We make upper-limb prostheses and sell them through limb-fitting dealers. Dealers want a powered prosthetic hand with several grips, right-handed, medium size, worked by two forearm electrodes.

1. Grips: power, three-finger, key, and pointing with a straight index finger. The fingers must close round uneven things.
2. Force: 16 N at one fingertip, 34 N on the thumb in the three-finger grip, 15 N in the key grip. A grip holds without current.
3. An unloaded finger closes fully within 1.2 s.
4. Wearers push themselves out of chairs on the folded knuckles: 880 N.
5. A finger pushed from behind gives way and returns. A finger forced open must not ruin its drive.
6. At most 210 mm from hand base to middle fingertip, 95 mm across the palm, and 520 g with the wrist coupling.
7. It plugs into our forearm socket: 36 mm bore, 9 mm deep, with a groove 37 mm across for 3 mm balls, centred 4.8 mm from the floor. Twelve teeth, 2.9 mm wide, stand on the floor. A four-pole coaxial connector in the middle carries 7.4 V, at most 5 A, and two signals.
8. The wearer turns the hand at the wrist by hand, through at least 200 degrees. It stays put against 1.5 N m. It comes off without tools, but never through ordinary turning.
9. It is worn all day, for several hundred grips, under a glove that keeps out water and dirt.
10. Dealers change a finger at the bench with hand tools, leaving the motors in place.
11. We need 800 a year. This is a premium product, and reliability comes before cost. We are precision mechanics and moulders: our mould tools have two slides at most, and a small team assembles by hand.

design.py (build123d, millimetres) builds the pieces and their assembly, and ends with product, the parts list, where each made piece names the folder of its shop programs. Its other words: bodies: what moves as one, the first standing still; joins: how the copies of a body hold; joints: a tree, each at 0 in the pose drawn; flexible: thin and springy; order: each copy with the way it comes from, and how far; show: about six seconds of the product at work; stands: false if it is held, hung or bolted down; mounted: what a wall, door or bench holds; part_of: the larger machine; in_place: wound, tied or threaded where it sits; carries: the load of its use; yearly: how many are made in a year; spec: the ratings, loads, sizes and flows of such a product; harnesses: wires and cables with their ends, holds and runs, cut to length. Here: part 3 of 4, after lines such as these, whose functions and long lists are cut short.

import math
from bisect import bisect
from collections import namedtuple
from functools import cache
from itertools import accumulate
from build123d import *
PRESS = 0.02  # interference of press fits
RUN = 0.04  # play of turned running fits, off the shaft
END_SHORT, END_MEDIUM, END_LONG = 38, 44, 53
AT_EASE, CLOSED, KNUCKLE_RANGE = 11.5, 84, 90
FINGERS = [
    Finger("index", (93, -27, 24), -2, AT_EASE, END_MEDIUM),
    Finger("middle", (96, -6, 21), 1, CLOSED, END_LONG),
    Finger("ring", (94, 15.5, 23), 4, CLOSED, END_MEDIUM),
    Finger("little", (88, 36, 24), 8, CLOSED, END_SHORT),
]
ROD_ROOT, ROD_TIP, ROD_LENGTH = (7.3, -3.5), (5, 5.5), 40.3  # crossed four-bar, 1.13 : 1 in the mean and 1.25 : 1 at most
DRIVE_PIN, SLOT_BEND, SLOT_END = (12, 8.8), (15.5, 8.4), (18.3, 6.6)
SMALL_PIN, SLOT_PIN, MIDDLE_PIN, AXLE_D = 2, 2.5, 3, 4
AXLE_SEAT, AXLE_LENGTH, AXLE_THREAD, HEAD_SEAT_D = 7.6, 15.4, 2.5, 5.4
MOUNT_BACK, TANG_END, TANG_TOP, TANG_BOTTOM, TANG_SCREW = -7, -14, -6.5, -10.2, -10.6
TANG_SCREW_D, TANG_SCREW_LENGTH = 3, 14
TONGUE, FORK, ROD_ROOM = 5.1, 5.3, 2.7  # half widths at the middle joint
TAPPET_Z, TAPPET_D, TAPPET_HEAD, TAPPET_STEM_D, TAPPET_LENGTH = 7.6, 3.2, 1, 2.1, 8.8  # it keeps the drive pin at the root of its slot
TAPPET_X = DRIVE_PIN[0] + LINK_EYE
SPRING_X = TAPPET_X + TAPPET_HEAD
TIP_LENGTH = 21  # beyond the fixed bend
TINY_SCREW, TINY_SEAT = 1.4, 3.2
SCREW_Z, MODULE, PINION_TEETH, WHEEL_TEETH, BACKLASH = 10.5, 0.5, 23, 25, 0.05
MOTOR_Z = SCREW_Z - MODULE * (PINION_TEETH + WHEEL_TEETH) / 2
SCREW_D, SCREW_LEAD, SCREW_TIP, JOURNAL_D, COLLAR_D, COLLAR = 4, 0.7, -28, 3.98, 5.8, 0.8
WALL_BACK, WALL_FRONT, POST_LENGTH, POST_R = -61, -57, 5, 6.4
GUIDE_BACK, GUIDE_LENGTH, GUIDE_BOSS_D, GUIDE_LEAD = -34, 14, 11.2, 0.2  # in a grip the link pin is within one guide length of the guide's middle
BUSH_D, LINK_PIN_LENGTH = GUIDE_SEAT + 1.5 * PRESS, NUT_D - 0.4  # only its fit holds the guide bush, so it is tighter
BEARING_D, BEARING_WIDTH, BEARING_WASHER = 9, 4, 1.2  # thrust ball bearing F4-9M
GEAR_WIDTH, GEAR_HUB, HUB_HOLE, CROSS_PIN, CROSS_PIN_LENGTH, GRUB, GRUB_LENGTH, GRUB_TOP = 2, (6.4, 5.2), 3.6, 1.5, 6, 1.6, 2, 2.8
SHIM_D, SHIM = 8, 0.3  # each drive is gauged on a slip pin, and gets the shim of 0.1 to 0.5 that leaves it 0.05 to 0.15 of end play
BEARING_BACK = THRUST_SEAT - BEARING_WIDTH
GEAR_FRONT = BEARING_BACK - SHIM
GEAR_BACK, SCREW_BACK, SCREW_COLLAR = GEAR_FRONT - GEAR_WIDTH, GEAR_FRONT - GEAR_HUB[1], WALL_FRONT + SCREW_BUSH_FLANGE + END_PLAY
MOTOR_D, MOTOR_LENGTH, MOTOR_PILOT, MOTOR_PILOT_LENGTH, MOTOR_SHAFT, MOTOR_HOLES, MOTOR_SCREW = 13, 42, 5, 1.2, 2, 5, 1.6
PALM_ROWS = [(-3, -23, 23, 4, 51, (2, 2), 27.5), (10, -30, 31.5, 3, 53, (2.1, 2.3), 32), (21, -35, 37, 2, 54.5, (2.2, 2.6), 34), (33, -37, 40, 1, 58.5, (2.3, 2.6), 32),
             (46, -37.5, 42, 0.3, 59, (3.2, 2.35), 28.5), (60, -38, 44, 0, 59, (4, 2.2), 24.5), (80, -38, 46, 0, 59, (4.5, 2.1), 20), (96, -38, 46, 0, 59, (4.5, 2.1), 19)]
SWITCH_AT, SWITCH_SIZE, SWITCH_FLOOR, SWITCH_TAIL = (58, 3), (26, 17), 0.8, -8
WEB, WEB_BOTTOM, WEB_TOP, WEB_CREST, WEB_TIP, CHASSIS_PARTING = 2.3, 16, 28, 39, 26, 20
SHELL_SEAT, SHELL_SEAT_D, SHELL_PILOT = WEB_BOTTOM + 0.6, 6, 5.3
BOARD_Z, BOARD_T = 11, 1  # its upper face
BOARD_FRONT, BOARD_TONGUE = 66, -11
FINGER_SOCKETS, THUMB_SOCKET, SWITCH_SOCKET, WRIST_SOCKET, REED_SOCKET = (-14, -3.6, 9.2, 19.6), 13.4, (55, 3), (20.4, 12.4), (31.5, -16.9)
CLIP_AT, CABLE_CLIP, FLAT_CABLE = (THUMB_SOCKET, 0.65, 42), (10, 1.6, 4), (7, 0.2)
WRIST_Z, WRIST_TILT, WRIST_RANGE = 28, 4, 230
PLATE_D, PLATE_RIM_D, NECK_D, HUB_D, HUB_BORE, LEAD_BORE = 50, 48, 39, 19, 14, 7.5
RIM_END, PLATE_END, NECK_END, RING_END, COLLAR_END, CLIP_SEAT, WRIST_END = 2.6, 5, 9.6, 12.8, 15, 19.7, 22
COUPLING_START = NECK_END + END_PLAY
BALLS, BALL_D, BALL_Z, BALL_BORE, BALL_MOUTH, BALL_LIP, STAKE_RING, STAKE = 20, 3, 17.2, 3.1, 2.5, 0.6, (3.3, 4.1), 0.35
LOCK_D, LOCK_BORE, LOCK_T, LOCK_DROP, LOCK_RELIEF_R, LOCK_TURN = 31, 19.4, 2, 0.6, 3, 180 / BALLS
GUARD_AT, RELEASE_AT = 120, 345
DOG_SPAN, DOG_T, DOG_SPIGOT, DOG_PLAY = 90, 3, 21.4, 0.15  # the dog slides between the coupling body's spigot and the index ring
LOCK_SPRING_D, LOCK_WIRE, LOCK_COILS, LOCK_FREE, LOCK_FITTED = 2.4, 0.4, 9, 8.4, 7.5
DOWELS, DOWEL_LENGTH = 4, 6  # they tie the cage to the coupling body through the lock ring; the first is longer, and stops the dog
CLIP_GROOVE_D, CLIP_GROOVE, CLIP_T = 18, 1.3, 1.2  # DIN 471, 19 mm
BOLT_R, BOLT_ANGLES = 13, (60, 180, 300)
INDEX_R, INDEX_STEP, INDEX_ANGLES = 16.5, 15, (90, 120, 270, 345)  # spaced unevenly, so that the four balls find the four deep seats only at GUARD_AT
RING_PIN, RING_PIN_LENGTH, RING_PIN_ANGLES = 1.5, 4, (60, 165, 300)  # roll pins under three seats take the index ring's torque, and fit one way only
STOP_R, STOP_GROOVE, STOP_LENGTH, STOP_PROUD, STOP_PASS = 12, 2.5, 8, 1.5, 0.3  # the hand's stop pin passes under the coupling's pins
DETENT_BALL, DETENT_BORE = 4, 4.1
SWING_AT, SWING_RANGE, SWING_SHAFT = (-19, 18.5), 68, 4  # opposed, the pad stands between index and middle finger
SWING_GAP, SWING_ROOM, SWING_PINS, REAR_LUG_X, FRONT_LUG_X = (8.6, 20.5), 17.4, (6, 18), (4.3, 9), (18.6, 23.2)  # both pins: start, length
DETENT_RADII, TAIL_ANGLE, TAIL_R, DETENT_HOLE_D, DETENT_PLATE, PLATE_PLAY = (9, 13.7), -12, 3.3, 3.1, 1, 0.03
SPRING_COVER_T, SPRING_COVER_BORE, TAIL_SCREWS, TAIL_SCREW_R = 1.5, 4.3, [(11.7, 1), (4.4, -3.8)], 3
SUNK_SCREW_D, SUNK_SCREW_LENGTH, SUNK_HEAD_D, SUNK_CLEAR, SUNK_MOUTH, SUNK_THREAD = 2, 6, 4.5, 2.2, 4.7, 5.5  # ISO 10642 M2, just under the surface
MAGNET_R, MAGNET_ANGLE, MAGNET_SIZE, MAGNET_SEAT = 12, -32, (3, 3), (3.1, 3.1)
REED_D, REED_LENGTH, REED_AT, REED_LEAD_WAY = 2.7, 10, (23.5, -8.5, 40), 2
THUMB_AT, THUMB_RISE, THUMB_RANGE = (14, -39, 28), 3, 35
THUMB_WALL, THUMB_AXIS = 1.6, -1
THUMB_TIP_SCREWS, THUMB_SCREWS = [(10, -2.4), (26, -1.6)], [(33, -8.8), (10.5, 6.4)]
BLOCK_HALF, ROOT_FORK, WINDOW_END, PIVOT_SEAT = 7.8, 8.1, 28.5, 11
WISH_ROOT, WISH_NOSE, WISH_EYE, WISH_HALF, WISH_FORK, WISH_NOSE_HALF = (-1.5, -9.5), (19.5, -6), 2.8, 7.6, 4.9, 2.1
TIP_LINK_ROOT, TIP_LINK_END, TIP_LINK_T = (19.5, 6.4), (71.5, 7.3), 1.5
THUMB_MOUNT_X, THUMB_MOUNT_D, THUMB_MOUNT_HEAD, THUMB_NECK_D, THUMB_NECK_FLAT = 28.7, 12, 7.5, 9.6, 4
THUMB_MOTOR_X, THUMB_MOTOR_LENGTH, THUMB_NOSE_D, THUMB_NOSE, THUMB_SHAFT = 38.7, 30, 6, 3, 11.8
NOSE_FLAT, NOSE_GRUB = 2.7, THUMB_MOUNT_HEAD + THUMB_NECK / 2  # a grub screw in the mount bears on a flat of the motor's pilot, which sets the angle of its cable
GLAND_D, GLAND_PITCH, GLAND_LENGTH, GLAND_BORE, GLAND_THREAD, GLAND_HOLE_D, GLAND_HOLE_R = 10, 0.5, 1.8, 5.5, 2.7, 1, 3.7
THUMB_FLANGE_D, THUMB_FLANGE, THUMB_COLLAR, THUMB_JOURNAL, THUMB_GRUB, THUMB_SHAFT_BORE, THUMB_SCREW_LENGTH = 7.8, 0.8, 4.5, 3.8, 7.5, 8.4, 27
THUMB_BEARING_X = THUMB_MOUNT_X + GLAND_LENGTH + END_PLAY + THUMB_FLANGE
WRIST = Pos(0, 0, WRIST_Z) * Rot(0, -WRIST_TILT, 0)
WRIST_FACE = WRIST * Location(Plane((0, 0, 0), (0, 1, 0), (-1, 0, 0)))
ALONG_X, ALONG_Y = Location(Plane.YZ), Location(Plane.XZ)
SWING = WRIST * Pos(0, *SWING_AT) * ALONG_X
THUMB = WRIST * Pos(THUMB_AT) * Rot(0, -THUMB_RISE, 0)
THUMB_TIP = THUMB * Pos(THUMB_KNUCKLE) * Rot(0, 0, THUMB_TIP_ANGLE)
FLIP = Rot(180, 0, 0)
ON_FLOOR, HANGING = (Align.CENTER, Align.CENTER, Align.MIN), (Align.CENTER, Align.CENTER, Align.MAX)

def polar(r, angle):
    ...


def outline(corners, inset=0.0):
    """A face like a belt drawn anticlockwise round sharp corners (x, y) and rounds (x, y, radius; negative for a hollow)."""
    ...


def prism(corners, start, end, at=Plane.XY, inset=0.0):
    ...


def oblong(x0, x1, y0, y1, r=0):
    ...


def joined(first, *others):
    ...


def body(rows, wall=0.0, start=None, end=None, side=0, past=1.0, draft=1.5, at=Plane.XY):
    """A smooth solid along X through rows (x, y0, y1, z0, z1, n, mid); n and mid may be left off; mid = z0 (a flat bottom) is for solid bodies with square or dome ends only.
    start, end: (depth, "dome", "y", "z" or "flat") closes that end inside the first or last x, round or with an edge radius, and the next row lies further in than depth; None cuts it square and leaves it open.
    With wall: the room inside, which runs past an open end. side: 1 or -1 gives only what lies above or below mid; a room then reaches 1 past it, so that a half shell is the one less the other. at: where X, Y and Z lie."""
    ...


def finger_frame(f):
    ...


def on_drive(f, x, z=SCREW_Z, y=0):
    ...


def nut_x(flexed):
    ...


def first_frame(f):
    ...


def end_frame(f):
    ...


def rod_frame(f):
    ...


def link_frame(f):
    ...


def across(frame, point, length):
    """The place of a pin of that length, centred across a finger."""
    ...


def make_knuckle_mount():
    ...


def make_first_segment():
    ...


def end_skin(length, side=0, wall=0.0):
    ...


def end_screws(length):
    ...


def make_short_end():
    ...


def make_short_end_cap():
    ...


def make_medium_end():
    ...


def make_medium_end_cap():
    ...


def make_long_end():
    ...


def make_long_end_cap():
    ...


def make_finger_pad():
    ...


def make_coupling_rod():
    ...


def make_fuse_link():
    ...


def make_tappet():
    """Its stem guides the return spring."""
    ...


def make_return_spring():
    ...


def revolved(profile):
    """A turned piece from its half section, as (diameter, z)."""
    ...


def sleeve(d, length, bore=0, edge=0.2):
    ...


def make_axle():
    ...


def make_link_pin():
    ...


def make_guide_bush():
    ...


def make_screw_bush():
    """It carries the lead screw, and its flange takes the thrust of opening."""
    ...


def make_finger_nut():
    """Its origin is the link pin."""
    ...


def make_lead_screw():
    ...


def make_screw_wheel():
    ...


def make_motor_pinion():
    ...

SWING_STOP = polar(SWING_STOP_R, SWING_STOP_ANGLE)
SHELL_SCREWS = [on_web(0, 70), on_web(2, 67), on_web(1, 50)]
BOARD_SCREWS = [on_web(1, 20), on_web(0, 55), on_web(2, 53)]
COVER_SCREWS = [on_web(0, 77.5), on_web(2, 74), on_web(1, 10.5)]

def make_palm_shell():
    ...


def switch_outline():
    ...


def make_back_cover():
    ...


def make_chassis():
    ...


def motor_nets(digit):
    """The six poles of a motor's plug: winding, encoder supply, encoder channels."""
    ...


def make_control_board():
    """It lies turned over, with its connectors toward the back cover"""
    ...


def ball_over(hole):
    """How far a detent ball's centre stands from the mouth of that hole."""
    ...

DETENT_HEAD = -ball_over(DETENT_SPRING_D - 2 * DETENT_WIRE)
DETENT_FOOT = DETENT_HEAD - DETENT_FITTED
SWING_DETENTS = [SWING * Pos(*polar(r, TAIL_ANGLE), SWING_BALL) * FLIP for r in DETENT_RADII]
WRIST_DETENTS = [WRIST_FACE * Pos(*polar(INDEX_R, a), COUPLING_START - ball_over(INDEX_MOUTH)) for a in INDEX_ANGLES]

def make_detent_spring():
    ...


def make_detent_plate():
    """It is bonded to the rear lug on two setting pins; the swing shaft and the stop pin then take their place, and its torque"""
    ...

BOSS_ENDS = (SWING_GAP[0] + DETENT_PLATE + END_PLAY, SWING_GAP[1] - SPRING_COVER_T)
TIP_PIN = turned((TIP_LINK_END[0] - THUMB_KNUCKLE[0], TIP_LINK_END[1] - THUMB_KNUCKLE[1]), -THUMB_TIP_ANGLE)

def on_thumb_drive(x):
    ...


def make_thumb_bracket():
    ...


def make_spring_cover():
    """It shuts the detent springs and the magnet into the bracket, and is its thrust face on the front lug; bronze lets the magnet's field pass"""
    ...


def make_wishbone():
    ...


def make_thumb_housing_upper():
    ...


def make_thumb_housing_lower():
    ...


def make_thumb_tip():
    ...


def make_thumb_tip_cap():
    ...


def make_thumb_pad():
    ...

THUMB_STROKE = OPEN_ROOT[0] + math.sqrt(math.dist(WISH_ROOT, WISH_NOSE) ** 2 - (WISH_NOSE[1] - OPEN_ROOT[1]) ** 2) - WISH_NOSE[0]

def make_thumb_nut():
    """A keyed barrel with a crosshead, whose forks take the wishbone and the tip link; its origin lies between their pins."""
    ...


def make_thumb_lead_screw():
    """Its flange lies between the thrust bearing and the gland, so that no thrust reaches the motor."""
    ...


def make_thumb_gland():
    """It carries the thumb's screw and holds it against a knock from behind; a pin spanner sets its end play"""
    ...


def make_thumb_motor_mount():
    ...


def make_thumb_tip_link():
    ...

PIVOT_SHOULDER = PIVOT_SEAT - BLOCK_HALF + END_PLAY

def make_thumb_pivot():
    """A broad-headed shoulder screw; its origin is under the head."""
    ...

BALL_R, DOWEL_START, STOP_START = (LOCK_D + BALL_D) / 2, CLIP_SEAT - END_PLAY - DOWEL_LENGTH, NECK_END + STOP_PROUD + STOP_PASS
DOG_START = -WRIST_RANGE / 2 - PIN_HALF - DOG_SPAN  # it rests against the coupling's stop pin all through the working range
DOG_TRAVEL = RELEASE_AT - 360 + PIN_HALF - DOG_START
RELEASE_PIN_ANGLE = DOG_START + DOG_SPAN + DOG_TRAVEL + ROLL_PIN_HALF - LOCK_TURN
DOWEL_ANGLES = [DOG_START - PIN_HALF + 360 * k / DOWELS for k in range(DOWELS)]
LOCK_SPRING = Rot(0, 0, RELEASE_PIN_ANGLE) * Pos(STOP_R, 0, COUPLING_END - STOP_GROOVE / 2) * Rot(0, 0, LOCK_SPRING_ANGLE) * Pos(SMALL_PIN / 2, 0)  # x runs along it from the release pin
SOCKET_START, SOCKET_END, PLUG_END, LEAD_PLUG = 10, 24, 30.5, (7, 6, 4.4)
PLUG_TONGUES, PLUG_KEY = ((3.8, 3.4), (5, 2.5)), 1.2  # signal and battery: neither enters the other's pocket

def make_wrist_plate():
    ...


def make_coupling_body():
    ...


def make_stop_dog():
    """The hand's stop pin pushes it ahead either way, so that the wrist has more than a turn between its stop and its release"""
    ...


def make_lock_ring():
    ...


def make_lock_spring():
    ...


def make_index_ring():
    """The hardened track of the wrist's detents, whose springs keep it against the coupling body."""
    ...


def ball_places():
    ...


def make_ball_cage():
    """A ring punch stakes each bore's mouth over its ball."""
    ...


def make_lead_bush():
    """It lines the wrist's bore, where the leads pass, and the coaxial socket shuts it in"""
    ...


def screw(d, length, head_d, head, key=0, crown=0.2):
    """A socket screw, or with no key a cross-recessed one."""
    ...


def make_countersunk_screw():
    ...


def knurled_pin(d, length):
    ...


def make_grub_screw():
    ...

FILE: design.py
def make_finger_motor():
    """Its face is z = 0, and the shaft points to -z."""
    with BuildPart() as motor:
        add(sleeve(MOTOR_D, MOTOR_LENGTH))
        Cylinder(MOTOR_PILOT / 2 - 0.01, MOTOR_PILOT_LENGTH, align=HANGING)
        Cylinder(MOTOR_SHAFT / 2 + 0.02, 12, mode=Mode.SUBTRACT)
        with Locations((MOTOR_HOLES, 0), (-MOTOR_HOLES, 0)):
            Cylinder(MOTOR_SCREW / 2, 3, align=ON_FLOOR, mode=Mode.SUBTRACT)
    return motor.part


def motor_shaft(stands_out):
    with BuildPart() as shaft:
        with Locations((0, 0, -stands_out)):
            add(sleeve(MOTOR_SHAFT - 0.01, stands_out + 5.9))
            with Locations((0, -MOTOR_SHAFT + 0.2)):  # flat for the grub screw
                Box(MOTOR_SHAFT, MOTOR_SHAFT, 7, align=ON_FLOOR, mode=Mode.SUBTRACT)
    return shaft.part


FLEX_ANGLE, FLEX_R, FLEX_X = 42, 7.6, 56  # where the thumb motor's flat cable leaves its terminal strip
TAPE_X, TAPE_WIDTH, TAPE_T, TAPE_R = 33.4, 3, 0.2, THUMB_MOUNT_D / 2 + 0.4


def make_thumb_motor():
    with BuildPart() as motor:
        add(sleeve(MOTOR_D, THUMB_MOTOR_LENGTH))
        Cylinder(THUMB_NOSE_D / 2 - 0.01, THUMB_NOSE, align=HANGING)
        with Locations((-NOSE_FLAT - 1, 0)):
            Box(2, THUMB_NOSE_D, THUMB_NOSE, align=HANGING, mode=Mode.SUBTRACT)
        Cylinder(MOTOR_SHAFT / 2 + 0.02, 12, mode=Mode.SUBTRACT)
        with Locations(Rot(0, 0, FLEX_ANGLE) * Pos(FLEX_R - 1.2, 0, FLEX_X - THUMB_MOTOR_X)):
            Box(3, 7, 3, align=ON_FLOOR)
    return motor.part


def make_circlip():
    with BuildPart() as clip:
        add(sleeve(23, CLIP_T, CLIP_GROOVE_D, 0.1))
        with Locations((CLIP_GROOVE_D / 2, 0)):
            Box(8, 3, 4, mode=Mode.SUBTRACT)
    return clip.part


def make_ball(d):
    with BuildPart() as ball:
        Sphere(d / 2)
    return ball.part


def make_coaxial_socket():
    return revolved([(0, SOCKET_START), (HUB_BORE - 1, SOCKET_START), (HUB_BORE + 5 * PRESS, SOCKET_START + 0.5), (HUB_BORE + 5 * PRESS, WRIST_END), (17, WRIST_END), (17, SOCKET_END - 0.8), (15, SOCKET_END),
                     (6, SOCKET_END), (6, SOCKET_START + 3), (0, SOCKET_START + 3)])


def lead_plug_places():
    return [Rot(0, 0, -62) * Pos(side * (LEAD_PLUG[0] / 2 + 0.05), 0, PLUG_END) for side in (1, -1)]


def plug_tongue(length, width, grip=0.0):
    """One corner is cut off, so that it goes in one way round only."""
    x, y = length / 2, width / 2
    return prism([(-x, -y), (x, -y), (x, y - PLUG_KEY), (x - PLUG_KEY, y), (-x, y)], -3, 0, inset=-grip / 2)


def make_coaxial_plug():
    with BuildPart() as plug:
        add(revolved([(0, SOCKET_START + 3), (6, SOCKET_START + 3), (6, SOCKET_END), (11, SOCKET_END), (11, 25), (14, 25), (14, 26.2), (16, 26.4), (17, 27), (17, 29.6), (15.6, PLUG_END), (0, PLUG_END)]))
        add([place * plug_tongue(*size) for place, size in zip(lead_plug_places(), PLUG_TONGUES)], mode=Mode.SUBTRACT)
    return plug.part


def make_lead_plug(tongue):
    with BuildPart() as plug:
        Box(*LEAD_PLUG, align=ON_FLOOR)
        fillet(plug.edges().filter_by(Axis.Z), 0.8)
        add(plug_tongue(*tongue, PRESS))
    return plug.part


def make_membrane_switch():
    with BuildPart() as switch:
        add(prism(switch_outline(), SWITCH_FLOOR - 0.6, SWITCH_FLOOR))
        with Locations((SWITCH_AT[0] + SWITCH_TAIL, SWITCH_AT[1], SWITCH_FLOOR)):
            Box(2, 3, 3.4, align=ON_FLOOR)
    return switch.part


def make_cable_clip():
    with BuildPart() as clip:
        Box(*CABLE_CLIP)
        Box(*FLAT_CABLE, CABLE_CLIP[2], mode=Mode.SUBTRACT)
    return clip.part


def make_cable_sleeve():
    """One turn of glass-cloth tape, which binds the flat cable to the thumb's motor mount."""
    width, thickness = FLAT_CABLE[0], 2 * FLAT_CABLE[1]
    edge = thickness / 2 + TAPE_T
    with BuildPart() as band:
        with BuildSketch():
            add(outline([(0, 0, THUMB_MOUNT_D / 2 + TAPE_T), (TAPE_R, -width / 2, edge), (TAPE_R, width / 2, edge)]))
            Circle(THUMB_MOUNT_D / 2 + 0.02, mode=Mode.SUBTRACT)
            with Locations((TAPE_R, 0)):
                Rectangle(thickness, width, mode=Mode.SUBTRACT)
        extrude(amount=TAPE_WIDTH / 2, both=True)
    return band.part


BAND = (2.8, 0.9)
BAND_ON_PLATE = [(-7.4, a, NECK_D / 2, 0) for a in (0, 20, 40, 60)] + [(-6.6, 80, 21.3, 30), (-5.2, 96, 24.8, 40), (-3, 105, 25.1, 0)]  # x, angle from the top, radius, lean
BAND_ON_COVER = [(1.5, 112), (6, 116), (11, 120), (16, 126), (20.5, 136), (24, 149), (26.2, 164), (27, 180)]


def make_wrist_band():
    """A rubber band that runs from the wrist's neck round the back of the hand."""
    skin, stretches = body(PALM_ROWS), []
    for side in (1, -1):
        spoke = lambda x, angle: WRIST * Pos(x, 0, 0) * Rot(side * angle, 0, 0)
        seats = [Plane(spoke(x, angle) * Pos(0, 0, r) * Rot(0, -lean, 0)) for x, angle, r, lean in BAND_ON_PLATE]
        points, normals = zip(*((p.origin, p.z_dir) for p in seats), *(skin.find_intersection_points(Axis(spoke(*s)))[-1] for s in BAND_ON_COVER))
        ways = [Vector(0, -side), *(b - a for a, b in zip(points, points[2:])), Vector(0, side)]
        sections = [Plane(p, n.cross(t), t) * Rectangle(*BAND, align=(Align.CENTER, Align.MIN)).wire() for p, n, t in zip(points, normals, ways)]
        stretches += [Solid.make_loft(run) for run in (sections[:4], sections[3:8], sections[7:])]
    return joined(*stretches)


def make_finger_band():
    """A rubber band round the ring finger's tip."""
    with BuildPart() as band:
        add(end_skin(END_MEDIUM, wall=-BAND[1]))
        with Locations(Pos(END_MEDIUM - TIP_LENGTH + 6, 0, 5) * Rot(0, -25, 0)):
            Box(BAND[0], 30, 30, mode=Mode.INTERSECT)
        add(end_skin(END_MEDIUM), mode=Mode.SUBTRACT)
    return band.part


WRAP_X, WRAP_T, LOOP_X, STRAND_START, STRAND_ANGLE = (14, 25), 1.1, 17, 4.4, 45


def joint_band_room():
    """The joint band with all that it goes round: a loop, a strand along the finger's back, and one over the near ear."""
    with BuildPart() as room:
        with Locations((LOOP_X, 0)):
            Box(BAND[0], 30, 30)
        with Locations(Pos(STRAND_START, 0, 0) * Rot(STRAND_ANGLE, 0, 0)):
            Box(LOOP_X - STRAND_START, BAND[0], 12, align=(Align.MIN, Align.CENTER, Align.MAX))
        add(end_skin(END_MEDIUM, wall=-BAND[1]), mode=Mode.INTERSECT)
        add(prism([(0, -5.7), (0.4, 0, 5.7), (10.5, -2.6, -4), (LOOP_X, 1.4), (LOOP_X, 2.4), (10.5, -2.6, 5), (0.4, 0, -4.7), (0, -4.7)], FORK, 7.6, Plane.XZ))
    return room.part


def make_joint_band():
    """A rubber band on the ring finger; its strands end over the middle joint"""
    with BuildPart() as band:
        add(joint_band_room())
        add(end_skin(END_MEDIUM), mode=Mode.SUBTRACT)
    return band.part


def make_finger_wrap():
    """Some turns of tape, which hold the joint band."""
    with BuildPart() as wrap:
        add(end_skin(END_MEDIUM, wall=-WRAP_T))
        add(prism(oblong(*WRAP_X, -15, 15), -15, 15), mode=Mode.INTERSECT)
        add([end_skin(END_MEDIUM), joint_band_room()], mode=Mode.SUBTRACT)
    return wrap.part


def spot(place, *offset):
    return list((place * Pos(*offset)).position if offset else place.position)


def way(place, *direction):
    return list((place * Pos(*direction)).position - place.position)


if __name__ == "__main__":
    index, middle, ring, little = FINGERS

    mount, first, pad, rod, link, axle, link_pin = make_knuckle_mount(), make_first_segment(), make_finger_pad(), make_coupling_rod(), make_fuse_link(), make_axle(), make_link_pin()
    medium_end, medium_cap, tappet, spring = make_medium_end(), make_medium_end_cap(), make_tappet(), make_return_spring()
    nut, lead_screw, wheel, pinion, bush = make_finger_nut(), make_lead_screw(), make_screw_wheel(), make_motor_pinion(), make_guide_bush()
    motor, shaft, grub, cross_pin = make_finger_motor(), motor_shaft(WALL_FRONT - GEAR_BACK), make_grub_screw(), sleeve(CROSS_PIN + PRESS, CROSS_PIN_LENGTH, 0.9, 0.1)
    screw_bush, fixed_ring, turning_ring = make_screw_bush(), sleeve(BEARING_D, BEARING_WIDTH - BEARING_WASHER, SCREW_D + 0.2), sleeve(BEARING_D - 0.2, BEARING_WASHER, SCREW_D)
    pin_2x8, pin_2x10, slot_pin, middle_pin = sleeve(SMALL_PIN, STOP_LENGTH), knurled_pin(SMALL_PIN, 10), sleeve(SLOT_PIN, 14), knurled_pin(MIDDLE_PIN, 14)
    button, tiny, motor_screw, tang_screw = screw(AXLE_THREAD, 5, 4.7, 1.4, 1.5, 1.15), screw(TINY_SCREW, 6.5, 2.7, 1.1, crown=0.5), screw(MOTOR_SCREW, 6, 3, 1.6, 1.5), screw(TANG_SCREW_D, TANG_SCREW_LENGTH, 5.7, 1.65, 2, 1.3)
    shell_screw, small_screw, wrist_screw = screw(2.2, 16, 4.2, 1.8, crown=0.7), screw(2, 5, 3.8, 2, 1.5), screw(3, 10, 5.5, 3, 2.5)
    pivot, detent_spring, detent_ball, ball, cage_dowel = make_thumb_pivot(), make_detent_spring(), make_ball(DETENT_BALL), make_ball(BALL_D), sleeve(SMALL_PIN, DOWEL_LENGTH)
    shim, ring_pin, spring_cover_screw = sleeve(SHIM_D, SHIM, SCREW_D + RUN, 0.02), sleeve(RING_PIN + PRESS, RING_PIN_LENGTH, 0.9, 0.1), make_countersunk_screw()
    both_ways, tooth_down = (Pos(), FLIP), Rot(0, 0, -90)
    assembly = Compound(children=[
        Pos() * make_chassis(),  # Chassis-1
        Pos() * make_palm_shell(),  # Palm shell-1
        Pos() * make_back_cover(),  # Back cover-1
        Pos(0, 0, BOARD_Z) * FLIP * make_control_board(),  # Control board-1
        Pos() * make_membrane_switch(),  # Membrane switch-1
        Pos(REED_AT) * sleeve(REED_D, REED_LENGTH),  # Reed switch-1
        *[Pos(*s, SHELL_SEAT) * FLIP * shell_screw for s in SHELL_SCREWS],  # Shell screw
        *[Pos(*s, BOARD_Z - BOARD_T) * FLIP * small_screw for s in BOARD_SCREWS],  # Board screw
        *[Pos(*s, WEB_BOTTOM - 1.5) * FLIP * small_screw for s in COVER_SCREWS],  # Cover screw
        *[on_drive(f, WALL_FRONT, MOTOR_Z) * motor for f in FINGERS],  # Finger motor
        *[on_drive(f, WALL_FRONT, MOTOR_Z) * shaft for f in FINGERS],  # Finger motor shaft
        *[on_drive(f, WALL_BACK, MOTOR_Z, y) * FLIP * motor_screw for f in FINGERS for y in (-MOTOR_HOLES, MOTOR_HOLES)],  # Motor screw
        *[on_drive(f, GEAR_BACK, MOTOR_Z) * tooth_down * pinion for f in FINGERS],  # Motor pinion
        *[finger_frame(f) * Pos(GEAR_BACK + HUB_HOLE, 0, MOTOR_Z - GRUB_TOP) * FLIP * grub for f in FINGERS],  # Grub screw
        *[on_drive(f, GEAR_FRONT) * tooth_down * FLIP * wheel for f in FINGERS],  # Screw wheel
        *[finger_frame(f) * Pos(GEAR_FRONT - HUB_HOLE, 0, SCREW_Z - CROSS_PIN_LENGTH / 2) * cross_pin for f in FINGERS],  # Cross pin
        *[on_drive(f, SCREW_BACK) * lead_screw for f in FINGERS],  # Lead screw
        *[on_drive(f, BEARING_BACK + BEARING_WASHER) * fixed_ring for f in FINGERS],  # Thrust bearing
        *[on_drive(f, BEARING_BACK) * turning_ring for f in FINGERS],  # Thrust bearing inner
        *[on_drive(f, GEAR_FRONT) * shim for f in FINGERS],  # Screw shim
        *[on_drive(f, WALL_FRONT) * screw_bush for f in FINGERS],  # Screw bush
        *[on_drive(f, GUIDE_BACK) * bush for f in FINGERS],  # Guide bush
        *[on_drive(f, nut_x(f.flexed)) * nut for f in FINGERS],  # Finger nut
        *[across(link_frame(f), (0, 0), LINK_PIN_LENGTH) * link_pin for f in FINGERS],  # Link pin
        *[link_frame(f) * ALONG_Y * link for f in FINGERS],  # Fuse link
        *[across(first_frame(f), DRIVE_PIN, 14) * slot_pin for f in FINGERS],  # Drive pin
        *[finger_frame(f) * ALONG_Y * mount for f in FINGERS],  # Knuckle mount
        *[finger_frame(f) * Pos(TANG_SCREW, 0, TANG_BOTTOM) * FLIP * tang_screw for f in FINGERS],  # Mount screw
        *[across(finger_frame(f), (0, 0), AXLE_LENGTH) * axle for f in FINGERS],  # Axle
        *[finger_frame(f) * ALONG_Y * side * Pos(0, 0, AXLE_LENGTH / 2) * button for f in FINGERS for side in both_ways],  # Axle screw
        *[across(finger_frame(f), ROD_ROOT, 8) * pin_2x8 for f in FINGERS],  # Short pin
        *[rod_frame(f) * ALONG_Y * rod for f in FINGERS],  # Coupling rod
        *[first_frame(f) * first for f in FINGERS],  # First segment
        *[across(end_frame(f), (0, 0), 14) * middle_pin for f in FINGERS],  # Middle pin
        *[across(end_frame(f), ROD_TIP, 10) * pin_2x10 for f in FINGERS],  # Tip pin
        *[first_frame(f) * Pos(TAPPET_X, 0, TAPPET_Z) * ALONG_X * tappet for f in FINGERS],  # Tappet
        *[first_frame(f) * Pos(SPRING_X, 0, TAPPET_Z) * ALONG_X * spring for f in FINGERS],  # Return spring
        *[end_frame(f) * medium_end for f in (index, ring)],  # Medium end
        *[end_frame(f) * medium_cap for f in (index, ring)],  # Medium end cap
        end_frame(middle) * make_long_end(),  # Long end-1
        end_frame(middle) * make_long_end_cap(),  # Long end cap-1
        end_frame(little) * make_short_end(),  # Short end-1
        end_frame(little) * make_short_end_cap(),  # Short end cap-1
        *[end_frame(f) * Pos(f.end_length - END_MEDIUM, 0, 0) * pad for f in FINGERS],  # Finger pad
        *[end_frame(f) * ALONG_Y * Pos(*s, -TINY_SEAT) * FLIP * tiny for f in FINGERS for s in end_screws(f.end_length)],  # Seam screw
        THUMB * make_thumb_bracket(),  # Thumb bracket-1
        SWING * Pos(0, 0, SWING_PINS[0]) * sleeve(SWING_SHAFT, SWING_PINS[1], edge=0.4),  # Swing shaft-1
        SWING * Pos(*SWING_STOP, SWING_PINS[0]) * sleeve(SLOT_PIN, SWING_PINS[1]),  # Swing stop-1
        SWING * Pos(0, 0, SWING_GAP[0]) * make_detent_plate(),  # Detent plate-1
        SWING * Pos(0, 0, BOSS_ENDS[1]) * make_spring_cover(),  # Spring cover-1
        *[SWING * Pos(*s, SWING_GAP[1] - (SUNK_MOUTH - SUNK_HEAD_D) / 2) * spring_cover_screw for s in TAIL_SCREWS],  # Tail screw
        SWING * Pos(*polar(MAGNET_R, MAGNET_ANGLE), BOSS_ENDS[1] - MAGNET_SEAT[1]) * sleeve(*MAGNET_SIZE, edge=0.15),  # Magnet-1
        THUMB * make_wishbone(),  # Wishbone-1
        THUMB * Pos(*WISH_ROOT, -7) * slot_pin,  # Drive pin-5
        THUMB * make_thumb_housing_upper(),  # Thumb housing upper-1
        THUMB * make_thumb_housing_lower(),  # Thumb housing lower-1
        *[THUMB * Pos(*s, TINY_SEAT) * tiny for s in THUMB_SCREWS],  # Seam screw
        *[THUMB * side * Pos(0, 0, BLOCK_HALF + PIVOT_SHOULDER) * pivot for side in both_ways],  # Thumb pivot
        on_thumb_drive(WISH_NOSE[0]) * make_thumb_nut(),  # Thumb nut-1
        *[THUMB * Pos(*s, -4) * pin_2x8 for s in (WISH_NOSE, TIP_LINK_ROOT)],  # Short pin
        on_thumb_drive(THUMB_BEARING_X + THUMB_JOURNAL) * FLIP * make_thumb_lead_screw(),  # Thumb lead screw-1
        on_thumb_drive(THUMB_MOUNT_X) * make_thumb_motor_mount(),  # Thumb motor mount-1
        on_thumb_drive(THUMB_MOUNT_X) * make_thumb_gland(),  # Thumb gland-1
        on_thumb_drive(THUMB_BEARING_X + BEARING_WASHER) * fixed_ring,  # Thrust bearing-5
        on_thumb_drive(THUMB_BEARING_X) * turning_ring,  # Thrust bearing inner-5
        on_thumb_drive(THUMB_MOTOR_X) * make_thumb_motor(),  # Thumb motor-1
        on_thumb_drive(THUMB_MOTOR_X) * Rot(0, 0, 180) * motor_shaft(THUMB_SHAFT),  # Thumb motor shaft-1
        THUMB * Pos(THUMB_BEARING_X + THUMB_JOURNAL - THUMB_GRUB, THUMB_AXIS, GRUB_TOP) * grub,  # Grub screw-5
        THUMB * Pos(THUMB_MOUNT_X + NOSE_GRUB, THUMB_AXIS - NOSE_FLAT - GRUB_LENGTH) * ALONG_Y * grub,  # Grub screw-6
        THUMB * Pos(0, 0, -TIP_LINK_T / 2) * make_thumb_tip_link(),  # Thumb tip link-1
        THUMB_TIP * make_thumb_tip(),  # Thumb tip-1
        THUMB_TIP * make_thumb_tip_cap(),  # Thumb tip cap-1
        THUMB_TIP * make_thumb_pad(),  # Thumb pad-1
        *[THUMB_TIP * Pos(*s, -TINY_SEAT) * FLIP * tiny for s in THUMB_TIP_SCREWS],  # Seam screw
        THUMB_TIP * Pos(*TIP_PIN, -5) * pin_2x10,  # Tip pin-5
        THUMB_TIP * Pos(0, 0, -AXLE_LENGTH / 2) * axle,  # Axle-5
        *[THUMB_TIP * side * Pos(0, 0, AXLE_LENGTH / 2) * button for side in both_ways],  # Axle screw
        *[place * Pos(0, 0, DETENT_FOOT) * detent_spring for place in SWING_DETENTS + WRIST_DETENTS],  # Detent spring
        *[place * detent_ball for place in SWING_DETENTS + WRIST_DETENTS],  # Detent ball
        WRIST_FACE * make_wrist_plate(),  # Wrist plate-1
        *[WRIST_FACE * Pos(*polar(BOLT_R, a), PLATE_END) * wrist_screw for a in BOLT_ANGLES],  # Wrist screw
        WRIST_FACE * Pos(STOP_R, 0, NECK_END + STOP_PROUD - STOP_LENGTH) * pin_2x8,  # Stop pin-1
        WRIST_FACE * make_coupling_body(),  # Coupling body-1
        WRIST_FACE * make_index_ring(),  # Index ring-1
        *[WRIST_FACE * Pos(*polar(INDEX_R, a), RING_END - RING_PIN_LENGTH / 2) * ring_pin for a in RING_PIN_ANGLES],  # Ring pin
        WRIST_FACE * Pos(0, 0, COUPLING_START) * Rot(0, 0, DOG_START) * make_stop_dog(),  # Stop dog-1
        WRIST_FACE * make_ball_cage(),  # Ball cage-1
        WRIST_FACE * Pos(*polar(STOP_R, DOWEL_ANGLES[0]), STOP_START) * pin_2x8,  # Stop pin-2
        *[WRIST_FACE * Pos(*polar(STOP_R, a), DOWEL_START) * cage_dowel for a in DOWEL_ANGLES[1:]],  # Cage dowel
        WRIST_FACE * Pos(0, 0, BALL_Z - LOCK_T / 2) * make_lock_ring(),  # Lock ring-1
        WRIST_FACE * Pos(*polar(STOP_R, RELEASE_PIN_ANGLE), STOP_START) * sleeve(SMALL_PIN + PRESS, STOP_LENGTH, 1.2),  # Release pin-1
        WRIST_FACE * LOCK_SPRING * ALONG_X * make_lock_spring(),  # Lock spring-1
        *[WRIST_FACE * place * ball for place in ball_places()],  # Coupling ball
        WRIST_FACE * Pos(0, 0, CLIP_SEAT + CLIP_GROOVE - CLIP_T) * make_circlip(),  # Circlip-1
        WRIST_FACE * make_lead_bush(),  # Lead bush-1
        WRIST_FACE * make_coaxial_socket(),  # Coaxial socket-1
        WRIST_FACE * make_coaxial_plug(),  # Coaxial plug-1
        WRIST_FACE * lead_plug_places()[0] * make_lead_plug(PLUG_TONGUES[0]),  # Signal plug-1
        WRIST_FACE * lead_plug_places()[1] * make_lead_plug(PLUG_TONGUES[1]),  # Battery plug-1
        Pos(CLIP_AT) * make_cable_clip(),  # Cable clip-1
        on_thumb_drive(TAPE_X) * Rot(0, 0, FLEX_ANGLE) * make_cable_sleeve(),  # Cable sleeve-1
        Pos() * make_wrist_band(),  # Wrist band-1
        end_frame(ring) * make_finger_band(),  # Finger band-1
        end_frame(ring) * make_joint_band(),  # Joint band-1
        end_frame(ring) * make_finger_wrap(),  # Finger wrap-1
    ])


# ======== The product
def made(name, material, finish, **more):
    return {name: {"folder": name.lower().replace(" ", "_"), "material": material, "finish": finish, **more}}


def dowel(name, bought, grams):
    return {name: {"bought": bought, "finish": "stainless steel", "material": HARD_STAINLESS, "grams": grams}}


def thread(male, d, pitch, start, end):
    return {"male": male, "d": d, "pitch": pitch, "from": list(start), "to": list(end)}


def put(copies, frame=None, direction=None, travel=30):
    step = {"put": copies if isinstance(copies, list) else [copies]}
    return step if frame is None else {**step, "from": way(frame, *direction), "travel": travel}


def lead_in(copies, frame, *moves):
    return {**put(copies), "path": [way(frame, *move) for move in moves]}


def hinge(name, on, moves, place, axis, **more):
    return {"name": name, "type": "hinge", "on": on, "moves": moves, "at": spot(place), "axis": way(place, *axis), **more}


def detent_entries(n, place):
    """Body, joint and spring of detent ball n."""
    kind, holder, track, drop = ("swing", "thumb bracket", "Detent plate-1", 0) if n <= len(SWING_DETENTS) else ("wrist", "palm", "Index ring-1", 0.6)
    name, ball = f"{kind} detent {n}", f"Detent ball-{n}"
    return {"bodies": {name: [ball]},
            "joints": [{"name": name, "type": "slide", "on": holder, "moves": name, "at": spot(place), "axis": way(place, *UP), "range": [-0.8, drop]}],
            "followers": [{"joint": name, "between": [ball, track], "toward": 1}],
            "springs": [{"copy": f"Detent spring-{n}", "from": [holder, spot(place, 0, 0, DETENT_FOOT)], "to": [name, spot(place, 0, 0, DETENT_HEAD)]}]}


def drive_of(joint, by, motor, spur, stroke, sweep):
    """What a gear motor gives at its joint, through spur gears of that ratio and a lead screw whose stroke turns the joint by sweep."""
    pitch_r = (SCREW_D - 0.65 * SCREW_LEAD) / 2
    climb = math.atan(SCREW_LEAD / (2 * math.pi * pitch_r)) + math.atan(THREAD_FRICTION / math.cos(math.radians(30)))
    lever = stroke / math.radians(sweep)
    torque = lambda amps: round((amps - motor.idle) * motor.torque * motor.ratio * spur * motor.efficiency * lever / (pitch_r * math.tan(climb)) / 1000, 2)
    feed = motor.rpm * BATTERY / MOTOR_VOLTS / (motor.ratio * spur) * SCREW_LEAD / 60
    return {"joint": joint, "by": by, "rated": torque(motor.rated), "peak": torque(SHUNT_VOLTS / motor.shunt), "speed": round(sweep * feed / stroke), "brake": False}


def copies_of(piece, count):
    return [f"{piece}-{k + 1}" for k in range(count)]


def loop(first_body, second_body, place, axis):
    return {"between": [first_body, second_body], "at": spot(place), "axis": way(place, *axis)}


HAND = Pos()
AHEAD, BACK, FAR, NEAR, UP, DOWN = (1, 0, 0), (-1, 0, 0), (0, 1, 0), (0, -1, 0), (0, 0, 1), (0, 0, -1)
BRONZE, DUCTILE_ALLOY, CAST_ALLOY = "phosphor bronze", "aluminium 5052-H32", "aluminium A356"  # the castings leave the foundry tempered T6, with a proof stress of 200 MPa
CHARCOAL, PAD_BLACK, ANODISED = "#33373b plastic", "#2c2e31 rubber", "#24262a anodised"
NYLON, STAINLESS, HARD_STAINLESS, ALLOY = "PA6-GF30", "stainless steel 303", "stainless steel 420", "aluminium 7075-T6"
# Free speed; mN m for each ampere; amperes idle and without end; ohms of the shunt that limits it; head; efficiency of gears, guide and pins
GearMotor = namedtuple("GearMotor", "rpm torque idle rated shunt ratio efficiency")
FINGER_DRIVE, THUMB_DRIVE = GearMotor(10600, 5.35, 0.04, 0.75, 0.13, 6.25, 0.78), GearMotor(13100, 4.19, 0.03, 0.35, 0.27, 28, 0.76)
BATTERY, MOTOR_VOLTS, SHUNT_VOLTS, THREAD_FRICTION = 7.4, 6, 0.2, 0.09  # polished screws run greased in hard anodised nuts; a stroke, under a second, takes the full battery voltage
FINGER_MOTOR = f"coreless DC gear motor {MOTOR_D} x {MOTOR_LENGTH}, {MOTOR_VOLTS} V 3 W, {FINGER_DRIVE.rpm} rpm, {FINGER_DRIVE.ratio}:1 planetary head, Hall encoder"
THUMB_MOTOR = f"coreless DC gear motor {MOTOR_D} x {THUMB_MOTOR_LENGTH}, {MOTOR_VOLTS} V 1 W, {THUMB_DRIVE.rpm} rpm, {THUMB_DRIVE.ratio}:1 planetary head with flatted pilot, Hall encoder"
THRUST_BEARING = "grooved thrust ball bearing F4-9M 4 x 9 x 4, 640 N static"
COAXIAL = "four-pole coaxial wrist connector 12 V 5 A, barbed push-in socket with flying leads"  # its barbs are drawn smooth
END_NAMES = {END_SHORT: "Short end", END_MEDIUM: "Medium end", END_LONG: "Long end"}
PAYLOAD = 0.5  # what a fingertip lifts under power is an estimate; heavier loads hang on the locked screws
THUMB_OPEN = {"thumb": -THUMB_RANGE}


def finger_entries(n, f):
    """Bodies, joins, joints and steps of finger n."""
    frame, first, end, name = finger_frame(f), first_frame(f), end_frame(f), f.name
    own = lambda *pieces: [f"{piece}-{n}" for piece in pieces]
    several = lambda piece, count: [f"{piece}-{count * (n - 1) + k + 1}" for k in range(count)]
    number = sum(other.end_length == f.end_length for other in FINGERS[:n])
    half, cap = f"{END_NAMES[f.end_length]}-{number}", f"{END_NAMES[f.end_length]} cap-{number}"
    return {
        "bodies": {f"{name} first": own("First segment", "Middle pin", "Tappet", "Return spring"),
                   f"{name} end": [half, cap, *own("Finger pad", "Tip pin"), *several("Seam screw", 3), *["Finger band-1", "Joint band-1", "Finger wrap-1"] * (name == "ring")],
                   f"{name} rod": own("Coupling rod"), f"{name} link": own("Fuse link", "Drive pin"), f"{name} nut": own("Finger nut", "Link pin"),
                   f"{name} screw": own("Lead screw", "Screw wheel", "Cross pin", "Screw shim", "Thrust bearing inner"),
                   f"{name} rotor": own("Finger motor shaft", "Motor pinion", "Grub screw")},
        "on palm": [*own("Finger motor", "Thrust bearing", "Screw bush", "Guide bush", "Knuckle mount", "Mount screw", "Axle", "Short pin"), *several("Motor screw", 2), *several("Axle screw", 2)],
        # Every machine thread also has threadlocker
        "joins": [[*own("Middle pin", "First segment"), "press"], [*own("Tip pin"), half, "press"], [*own("Tip pin"), cap, "press"], [*own("Short pin", "Knuckle mount"), "press"], [*own("Drive pin", "Fuse link"), "press"],
                  [*own("Link pin", "Finger nut"), "press"], [*own("Cross pin", "Screw wheel"), "press"], [*own("Guide bush"), "Chassis-1", "press"], [*own("Screw bush"), "Chassis-1", "press"]],
        "joints": [hinge(name, "palm", f"{name} first", frame, NEAR, range=[-f.flexed, KNUCKLE_RANGE - f.flexed], after=THUMB_OPEN),
                   hinge(f"{name} middle joint", f"{name} first", f"{name} end", end, NEAR),
                   hinge(f"{name} rod", "palm", f"{name} rod", rod_frame(f), NEAR),
                   {"name": f"{name} nut", "type": "slide", "on": "palm", "moves": f"{name} nut", "at": spot(on_drive(f, GUIDE_BACK + GUIDE_LENGTH / 2)), "axis": way(frame, *AHEAD)},
                   hinge(f"{name} link", f"{name} nut", f"{name} link", link_frame(f), NEAR),
                   hinge(f"{name} screw", "palm", f"{name} screw", on_drive(f, WALL_FRONT - 1), UP),
                   hinge(f"{name} rotor", "palm", f"{name} rotor", on_drive(f, WALL_FRONT, MOTOR_Z), UP)],
        "stops": [{"joint": name, "at": -f.flexed, "between": own("Finger nut", "Knuckle mount")}],
        "loops": [loop(f"{name} rod", f"{name} end", across(end, ROD_TIP, 0), UP), loop(f"{name} link", f"{name} first", across(first, DRIVE_PIN, 0), UP)],
        "couples": [{"follows": f"{name} screw", "drive": f"{name} nut", "ratio": -360 / SCREW_LEAD, "between": own("Lead screw", "Finger nut")},
                    {"follows": f"{name} rotor", "drive": f"{name} screw", "ratio": -WHEEL_TEETH / PINION_TEETH, "between": own("Motor pinion", "Screw wheel")}],
        "drives": [drive_of(name, own("Finger motor", "Finger motor shaft"), FINGER_DRIVE, WHEEL_TEETH / PINION_TEETH, nut_x(0) - nut_x(KNUCKLE_RANGE), KNUCKLE_RANGE)],
        "tools": [{"on": f"Finger pad-{n}", "at": spot(end, f.end_length - 8, 0, 12), "payload_kg": PAYLOAD}],
        "drive steps": [put(own("Screw bush"), frame, AHEAD, 60), put(own("Guide bush"), frame, AHEAD, 40),
                        put(own("Thrust bearing", "Thrust bearing inner"), frame, UP),
                        put(own("Screw wheel"), frame, DOWN, 40), put(own("Screw shim"), frame, UP), put(own("Lead screw"), frame, AHEAD, 75), put(own("Cross pin"), frame, DOWN, 40),
                        lead_in(own("Finger motor", "Finger motor shaft"), frame, (MOTOR_PILOT_LENGTH + 0.1, 0, 0), (0, 0, -30)),
                        *(lead_in(s, frame, (-7, 0, 0), (0, 0, -30)) for s in several("Motor screw", 2)),
                        lead_in(own("Motor pinion"), frame, (-7, 0, 0), (0, 0, -30)), put(own("Grub screw"), frame, DOWN)],
        "finger steps": [{"group": name, "steps": [
            put(half), put(own("Finger pad"), frame, FAR), put(cap, frame, FAR), *(put(s, frame, FAR) for s in several("Seam screw", 3)),
            put(own("Coupling rod"), first, BACK), put(own("Tip pin"), frame, FAR), lead_in(own("First segment"), rod_frame(f), (0, 0, -0.25), (-22, 0, 0), (-13, 0, 1.2), (-30, 0, 0)),
            put(own("Middle pin"), frame, FAR),
            put(own("Return spring"), first, BACK, 45), put(own("Tappet"), first, BACK, 45),
            put(own("Knuckle mount"), frame, BACK if f.flexed < 45 else DOWN), put(own("Short pin"), frame, FAR), put(own("Axle"), frame, FAR),
            *(put(s, frame, side) for s, side in zip(several("Axle screw", 2), (NEAR, FAR)))]},
            {"group": f"{name} nut", "steps": [put(own("Finger nut")), put(own("Fuse link"), frame, AHEAD), put(own("Link pin"), frame, NEAR)]},
            put(f"@{name} nut", frame, AHEAD, 60),  # it is spun onto its screw by its link, before the finger is pinned to that
            put(f"@{name}", frame, AHEAD, 70), put(own("Mount screw"), frame, DOWN), put(own("Drive pin"), frame, FAR)],
    }


def thumb_entries():
    drive, springs, balls = on_thumb_drive(THUMB_MOUNT_X + GLAND_LENGTH / 2), copies_of("Detent spring", len(SWING_DETENTS)), copies_of("Detent ball", len(SWING_DETENTS))
    tail_screws = copies_of("Tail screw", len(TAIL_SCREWS))
    return {
        "bodies": {"thumb bracket": ["Thumb bracket-1", "Magnet-1", "Spring cover-1", *tail_screws, "Drive pin-5", "Thumb pivot-1", "Thumb pivot-2", *springs],
                   "thumb": ["Thumb housing lower-1", "Thumb housing upper-1", "Seam screw-13", "Seam screw-14", "Thumb motor mount-1", "Thumb gland-1", "Thrust bearing-5", "Thumb motor-1", "Grub screw-6", "Cable sleeve-1", "Axle-5", "Axle screw-9", "Axle screw-10"],
                   "thumb tip": ["Thumb tip-1", "Thumb tip cap-1", "Thumb pad-1", "Seam screw-15", "Seam screw-16", "Tip pin-5"],
                   "wishbone": ["Wishbone-1"], "thumb link": ["Thumb tip link-1"], "thumb nut": ["Thumb nut-1", "Short pin-5", "Short pin-6"],
                   "thumb screw": ["Thumb lead screw-1", "Thrust bearing inner-5", "Thumb motor shaft-1", "Grub screw-5"]},
        "joins": [["Magnet-1", "Thumb bracket-1", "glue"], ["Drive pin-5", "Thumb bracket-1", "press"], ["Tip pin-5", "Thumb tip-1", "press"],
                  ["Tip pin-5", "Thumb tip cap-1", "press"], ["Short pin-5", "Thumb nut-1", "press"], ["Short pin-6", "Thumb nut-1", "press"],
                  ["Swing shaft-1", "Chassis-1", "press"], ["Swing stop-1", "Chassis-1", "press"], ["Detent plate-1", "Chassis-1", "glue"],
                  ["Cable sleeve-1", "Thumb motor mount-1", "glue"], ["Reed switch-1", "Chassis-1", "glue"]],
        "joints": [hinge("thumb swing", "palm", "thumb bracket", SWING * Pos(0, 0, sum(SWING_GAP) / 2), DOWN, range=[0, SWING_RANGE], after=THUMB_OPEN, holds_by=["Detent ball-2", "Detent plate-1"]),
                   hinge("thumb", "thumb bracket", "thumb", THUMB, UP, range=[-THUMB_RANGE, 0]),
                   hinge("thumb end joint", "thumb", "thumb tip", THUMB_TIP, UP),
                   hinge("wishbone", "thumb bracket", "wishbone", THUMB * Pos(WISH_ROOT), UP),
                   {"name": "thumb nut", "type": "slide", "on": "thumb", "moves": "thumb nut", "at": spot(on_thumb_drive(WISH_NOSE[0])), "axis": way(THUMB, *AHEAD)},
                   hinge("thumb link", "thumb nut", "thumb link", THUMB * Pos(TIP_LINK_ROOT), UP),
                   hinge("thumb screw", "thumb", "thumb screw", drive, UP)],
        "on palm": ["Swing shaft-1", "Swing stop-1", "Detent plate-1", "Reed switch-1"],
        "stops": [*({"joint": "thumb swing", "at": end, "between": ["Thumb bracket-1", "Swing stop-1"]} for end in (0, SWING_RANGE)),
                  {"joint": "thumb", "at": -THUMB_RANGE, "between": ["Thumb nut-1", "Thumb motor mount-1"]}],
        "loops": [loop("wishbone", "thumb nut", THUMB * Pos(WISH_NOSE), UP), loop("thumb link", "thumb tip", THUMB * Pos(TIP_LINK_END), UP)],
        "couples": [{"follows": "thumb screw", "drive": "thumb nut", "ratio": -360 / SCREW_LEAD, "between": ["Thumb lead screw-1", "Thumb nut-1"]}],
        "drives": [drive_of("thumb", ["Thumb motor-1", "Thumb motor shaft-1"], THUMB_DRIVE, 1, THUMB_STROKE, THUMB_RANGE)],
        "tools": [{"on": "Thumb pad-1", "at": spot(THUMB_TIP, 25, 8, 0), "payload_kg": PAYLOAD}],
        "steps": [{"group": "thumb tip", "steps": [put("Thumb tip-1"), put("Thumb pad-1", THUMB, DOWN), put("Thumb tip cap-1", THUMB, DOWN), put(["Seam screw-15", "Seam screw-16"], THUMB, DOWN)]},
                  {"group": "thumb bracket", "steps": [put("Thumb bracket-1"), put("Magnet-1", SWING, UP), put(balls, SWING, UP), put(springs, SWING, UP), put("Spring cover-1", SWING, UP), put(tail_screws, SWING, UP)]},
                  {"group": "thumb", "steps": [  # gland, nut and pivots are screwed along these ways
                      put("Thumb motor mount-1"), put(["Thrust bearing-5", "Thrust bearing inner-5"], THUMB, BACK), put(["Thumb motor-1", "Thumb motor shaft-1"], THUMB, AHEAD),
                      put("Grub screw-6", THUMB, NEAR), put("Cable sleeve-1", THUMB, BACK), put("Thumb lead screw-1", THUMB, BACK), put("Thumb gland-1", THUMB, BACK), put("Grub screw-5", THUMB, UP),
                      put("Thumb nut-1", THUMB, BACK), put("Wishbone-1", THUMB, NEAR), put("Thumb tip link-1", THUMB, FAR),
                      put(["Short pin-5", "Short pin-6"], THUMB, UP), put("@thumb tip", THUMB, AHEAD), put("Tip pin-5", THUMB, DOWN),
                      put("Thumb housing lower-1", THUMB, DOWN), put("Thumb housing upper-1", THUMB, UP), put(["Seam screw-13", "Seam screw-14"], THUMB, UP),
                      put("Axle-5", THUMB, UP), put("Axle screw-9", THUMB, UP), put("Axle screw-10", THUMB, DOWN),
                      put("@thumb bracket", THUMB, BACK), put("Drive pin-5", THUMB, UP), put("Thumb pivot-1", THUMB, UP), put("Thumb pivot-2", THUMB, DOWN)]},
                  put("@thumb"),  # it lies in a nest, and the palm is pushed over its boss; the plate's ramp presses the balls back
                  {**put("@palm", WRIST, DOWN, 60), "aside": {ball: way(SWING, 0, 0, DETENT_BALL / 2 - ball_over(DETENT_HOLE_D)) for ball in balls}},
                  put("Swing shaft-1", SWING, DOWN), put("Swing stop-1", SWING, DOWN)],
    }

def wrist_entries():
    balls, dowels, ring_pins = copies_of("Coupling ball", BALLS), ["Stop pin-2", *copies_of("Cage dowel", DOWELS - 1)], copies_of("Ring pin", len(RING_PIN_ANGLES))
    springs, detent_balls = (copies_of(piece, len(SWING_DETENTS + WRIST_DETENTS))[len(SWING_DETENTS):] for piece in ("Detent spring", "Detent ball"))
    from_forearm = lambda copies: put(copies, WRIST_FACE, UP, 40)
    return {
        "bodies": {"dog": ["Stop dog-1"], "lock": ["Lock ring-1", "Release pin-1"]},
        "on coupling": ["Coupling body-1", "Index ring-1", "Ball cage-1", *dowels, *ring_pins, "Lock spring-1", "Coaxial plug-1"],
        "on palm": ["Wrist plate-1", *copies_of("Wrist screw", 3), "Stop pin-1", *springs, "Circlip-1", "Lead bush-1", "Coaxial socket-1"],
        # The two lead plugs are only plugged in, and pull out by hand
        "joins": [*([pin, part, "press"] for pin in ring_pins for part in ("Index ring-1", "Coupling body-1")), ["Stop pin-1", "Wrist plate-1", "press"], ["Release pin-1", "Lock ring-1", "press"],
                  *([pin, part, "press"] for pin in dowels for part in ("Coupling body-1", "Ball cage-1")),
                  ["Coaxial socket-1", "Wrist plate-1", "press"], ["Signal plug-1", "Coaxial plug-1", "press"], ["Battery plug-1", "Coaxial plug-1", "press"], ["Circlip-1", "Wrist plate-1", "snap"]],
        "joints": [hinge("wrist dog", "coupling", "dog", WRIST_FACE * Pos(0, 0, COUPLING_START + DOG_T / 2), UP, range=[0, DOG_TRAVEL]),
                   hinge("wrist lock", "coupling", "lock", WRIST_FACE * Pos(0, 0, BALL_Z), UP, range=[0, LOCK_TURN])],
        "followers": [{"joint": "wrist dog", "between": ["Stop dog-1", "Stop pin-1"], "pushed": True}, {"joint": "wrist lock", "between": ["Release pin-1", "Stop dog-1"], "toward": -1}],
        "springs": [{"copy": "Lock spring-1", "from": ["coupling", spot(WRIST_FACE * LOCK_SPRING, LOCK_FITTED, 0)], "to": ["lock", spot(WRIST_FACE * LOCK_SPRING)]}],
        "stops": [{"joint": "wrist", "at": -WRIST_RANGE / 2, "between": ["Stop dog-1", "Stop pin-2"]}, {"joint": "wrist", "at": RELEASE_AT, "between": ["Stop dog-1", "Release pin-1"]},
                  *({"joint": "wrist lock", "at": end, "between": ["Coupling body-1", "Release pin-1"]} for end in (0, LOCK_TURN))],
        "steps": [from_forearm("Wrist plate-1"), from_forearm(copies_of("Wrist screw", 3)), from_forearm("Stop pin-1"), from_forearm(springs), from_forearm(detent_balls),
                  {"group": "lock", "steps": [put("Lock ring-1"), from_forearm("Release pin-1")]},
                  {"group": "coupling", "steps": [put("Coupling body-1"), put("Index ring-1", WRIST_FACE, DOWN), from_forearm(ring_pins), from_forearm(dowels), from_forearm("Lock spring-1"), from_forearm("@lock"), from_forearm("Ball cage-1"),
                                                  *(put(name, WRIST_FACE * place, AHEAD, 10) for name, place in zip(balls, ball_places())), put("Stop dog-1", WRIST_FACE, DOWN)]},  # grease holds the dog in its channel
                  from_forearm("@coupling"), from_forearm("Circlip-1"), from_forearm("Lead bush-1"), from_forearm(["Coaxial socket-1", "Coaxial plug-1"]), from_forearm("Signal plug-1"), from_forearm("Battery plug-1")],
    }


ENTRIES = [*(finger_entries(n, f) for n, f in enumerate(FINGERS, 1)), thumb_entries(), wrist_entries(), *(detent_entries(n, place) for n, place in enumerate(SWING_DETENTS + WRIST_DETENTS, 1))]


def gathered(word):
    return [item for entries in ENTRIES for item in entries.get(word, [])]


# ======== Wiring
# Rails: BATT, 7.4 V, from the protected forearm battery through the coaxial connector to J6, a 5 A fuse and Q1, which blocks a reversed battery; +3V3, 80 mA, from regulator U1.
# Motors: index and middle on bridge U3 (J1, J2), ring and little on U4 (J3, J4), each held to 1.54 A by its shunt; thumb on U5 (J5, flat cable), held to 0.74 A.
# Controller U2 keeps their sum under 5 A by tightening two fingers at a time, each to its full force. It counts the encoders, which share the motors' plugs, and reads the two electrodes (J6), the thumb position switch (J7) and the programme switch (J8).
# The screws lock themselves, so there are no brakes; a long press on the programme switch puts all bridges to sleep.
ENCODER_CORES = ("orange", "brown", "yellow", "white")
FINGER_LEADS, WRIST_LEADS, REED_LEADS, SWITCH_LEADS, THUMB_LEADS, FOREARM_LEADS = (24, 16, 18, 30), 78, 46, 58, (22, 73, 46), (27, 25)  # free lengths, to flex gently
SUPPLY_AMPS = len(FINGERS) * FINGER_DRIVE.rated + THUMB_DRIVE.rated + 0.1
BOARD_IN = "Board screw-3"


def socket(number, **more):
    return {"board": "Control board-1", "ref": f"J{number}", **more}


def leads(on, place, out, row=FAR, pitch=0.8):
    return {"on": on, "by": "lead", "at": spot(place), "out": way(place, *out), "row": way(place, *row), "pitch": pitch}


def harness(name, after, start, end, run, nets, wires, **more):
    """Wires, each (size and colour, amps), from pin to like pin."""
    return {"name": name, "after": after, "ends": {"a": start, "b": end}, "runs": [{"via": ["a", *run, "b"], **more}],
            "wires": [[net, f"a.{pin}", f"b.{pin}", *wire] for pin, (net, wire) in enumerate(zip(nets, wires), 1)]}


def finger_harness(n, f):
    tail = finger_frame(f) * Pos(WALL_FRONT + MOTOR_LENGTH - 4, 0, MOTOR_Z - MOTOR_D / 2)
    return harness(f"{f.name.capitalize()} motor leads", BOARD_IN, leads(f"Finger motor-{n}", tail, DOWN, NEAR), socket(n, amps=1.5),
                   [FINGER_LEADS[n - 1], [BOARD_FRONT + 6, FINGER_SOCKETS[n - 1], BOARD_Z - 3]], motor_nets(f.name),
                   [*((f"AWG28 PTFE {colour}", FINGER_DRIVE.rated) for colour in ("red", "black")), *((f"AWG30 PTFE {colour}", 0.01) for colour in ENCODER_CORES)])


def thumb_harness():
    """A flat cable, bound to the motor mount inside the thumb and clipped at the heel, with a free loop between them for both thumb joints."""
    along_motor = lambda x, r: on_thumb_drive(x) * Rot(0, 0, FLEX_ANGLE) * Pos(r, 0)
    terminal, x = along_motor(FLEX_X, FLEX_R), THUMB_SOCKET
    inside, free_loop, in_palm = THUMB_LEADS
    return {"name": "Thumb cable", "after": BOARD_IN,
            "ends": {"a": leads("Thumb motor-1", terminal, DOWN, pitch=1), "b": socket(5, out=list(NEAR))},
            "holds": {"slot": {"by": "Cable sleeve-1", "at": spot(along_motor(TAPE_X, TAPE_R)), "along": way(THUMB, *BACK), "row": way(terminal, *FAR)},
                      "heel": {"by": "Cable clip-1", "at": list(CLIP_AT), "along": list(DOWN), "row": list(AHEAD)}},
            "runs": [["a", inside, "slot", free_loop, [34, -27, 68], [25, -20, 70], [17, -13, 68], [x, -5, 58], "heel", in_palm, [x, -3, 31], [x, -12, 22], [x, -14.5, 12], "b"]],
            "cables": [{"kind": "FFC 6-way 1.0 pitch blue", "from": "a", "to": "b", "cores": [[net, str(pin), str(pin), "blue", THUMB_DRIVE.rated if pin < 3 else 0.01] for pin, net in enumerate(motor_nets("thumb"), 1)]}]}


def forearm_harness(k, name, end_z, nets, wire):
    back = WRIST_FACE * lead_plug_places()[k] * Pos(0, 0, LEAD_PLUG[2])
    onward = {"by": "open", "at": [-58, 3 - 6 * k, end_z], "out": [0.9, 0, 0.4], "row": list(FAR), "pitch": 1.2}
    return harness(f"{name} leads", "Battery plug-1", leads(f"{name} plug-1", back, UP, AHEAD, 1.2), onward, [FOREARM_LEADS[k]], nets, [wire] * 2, cover="bonded")
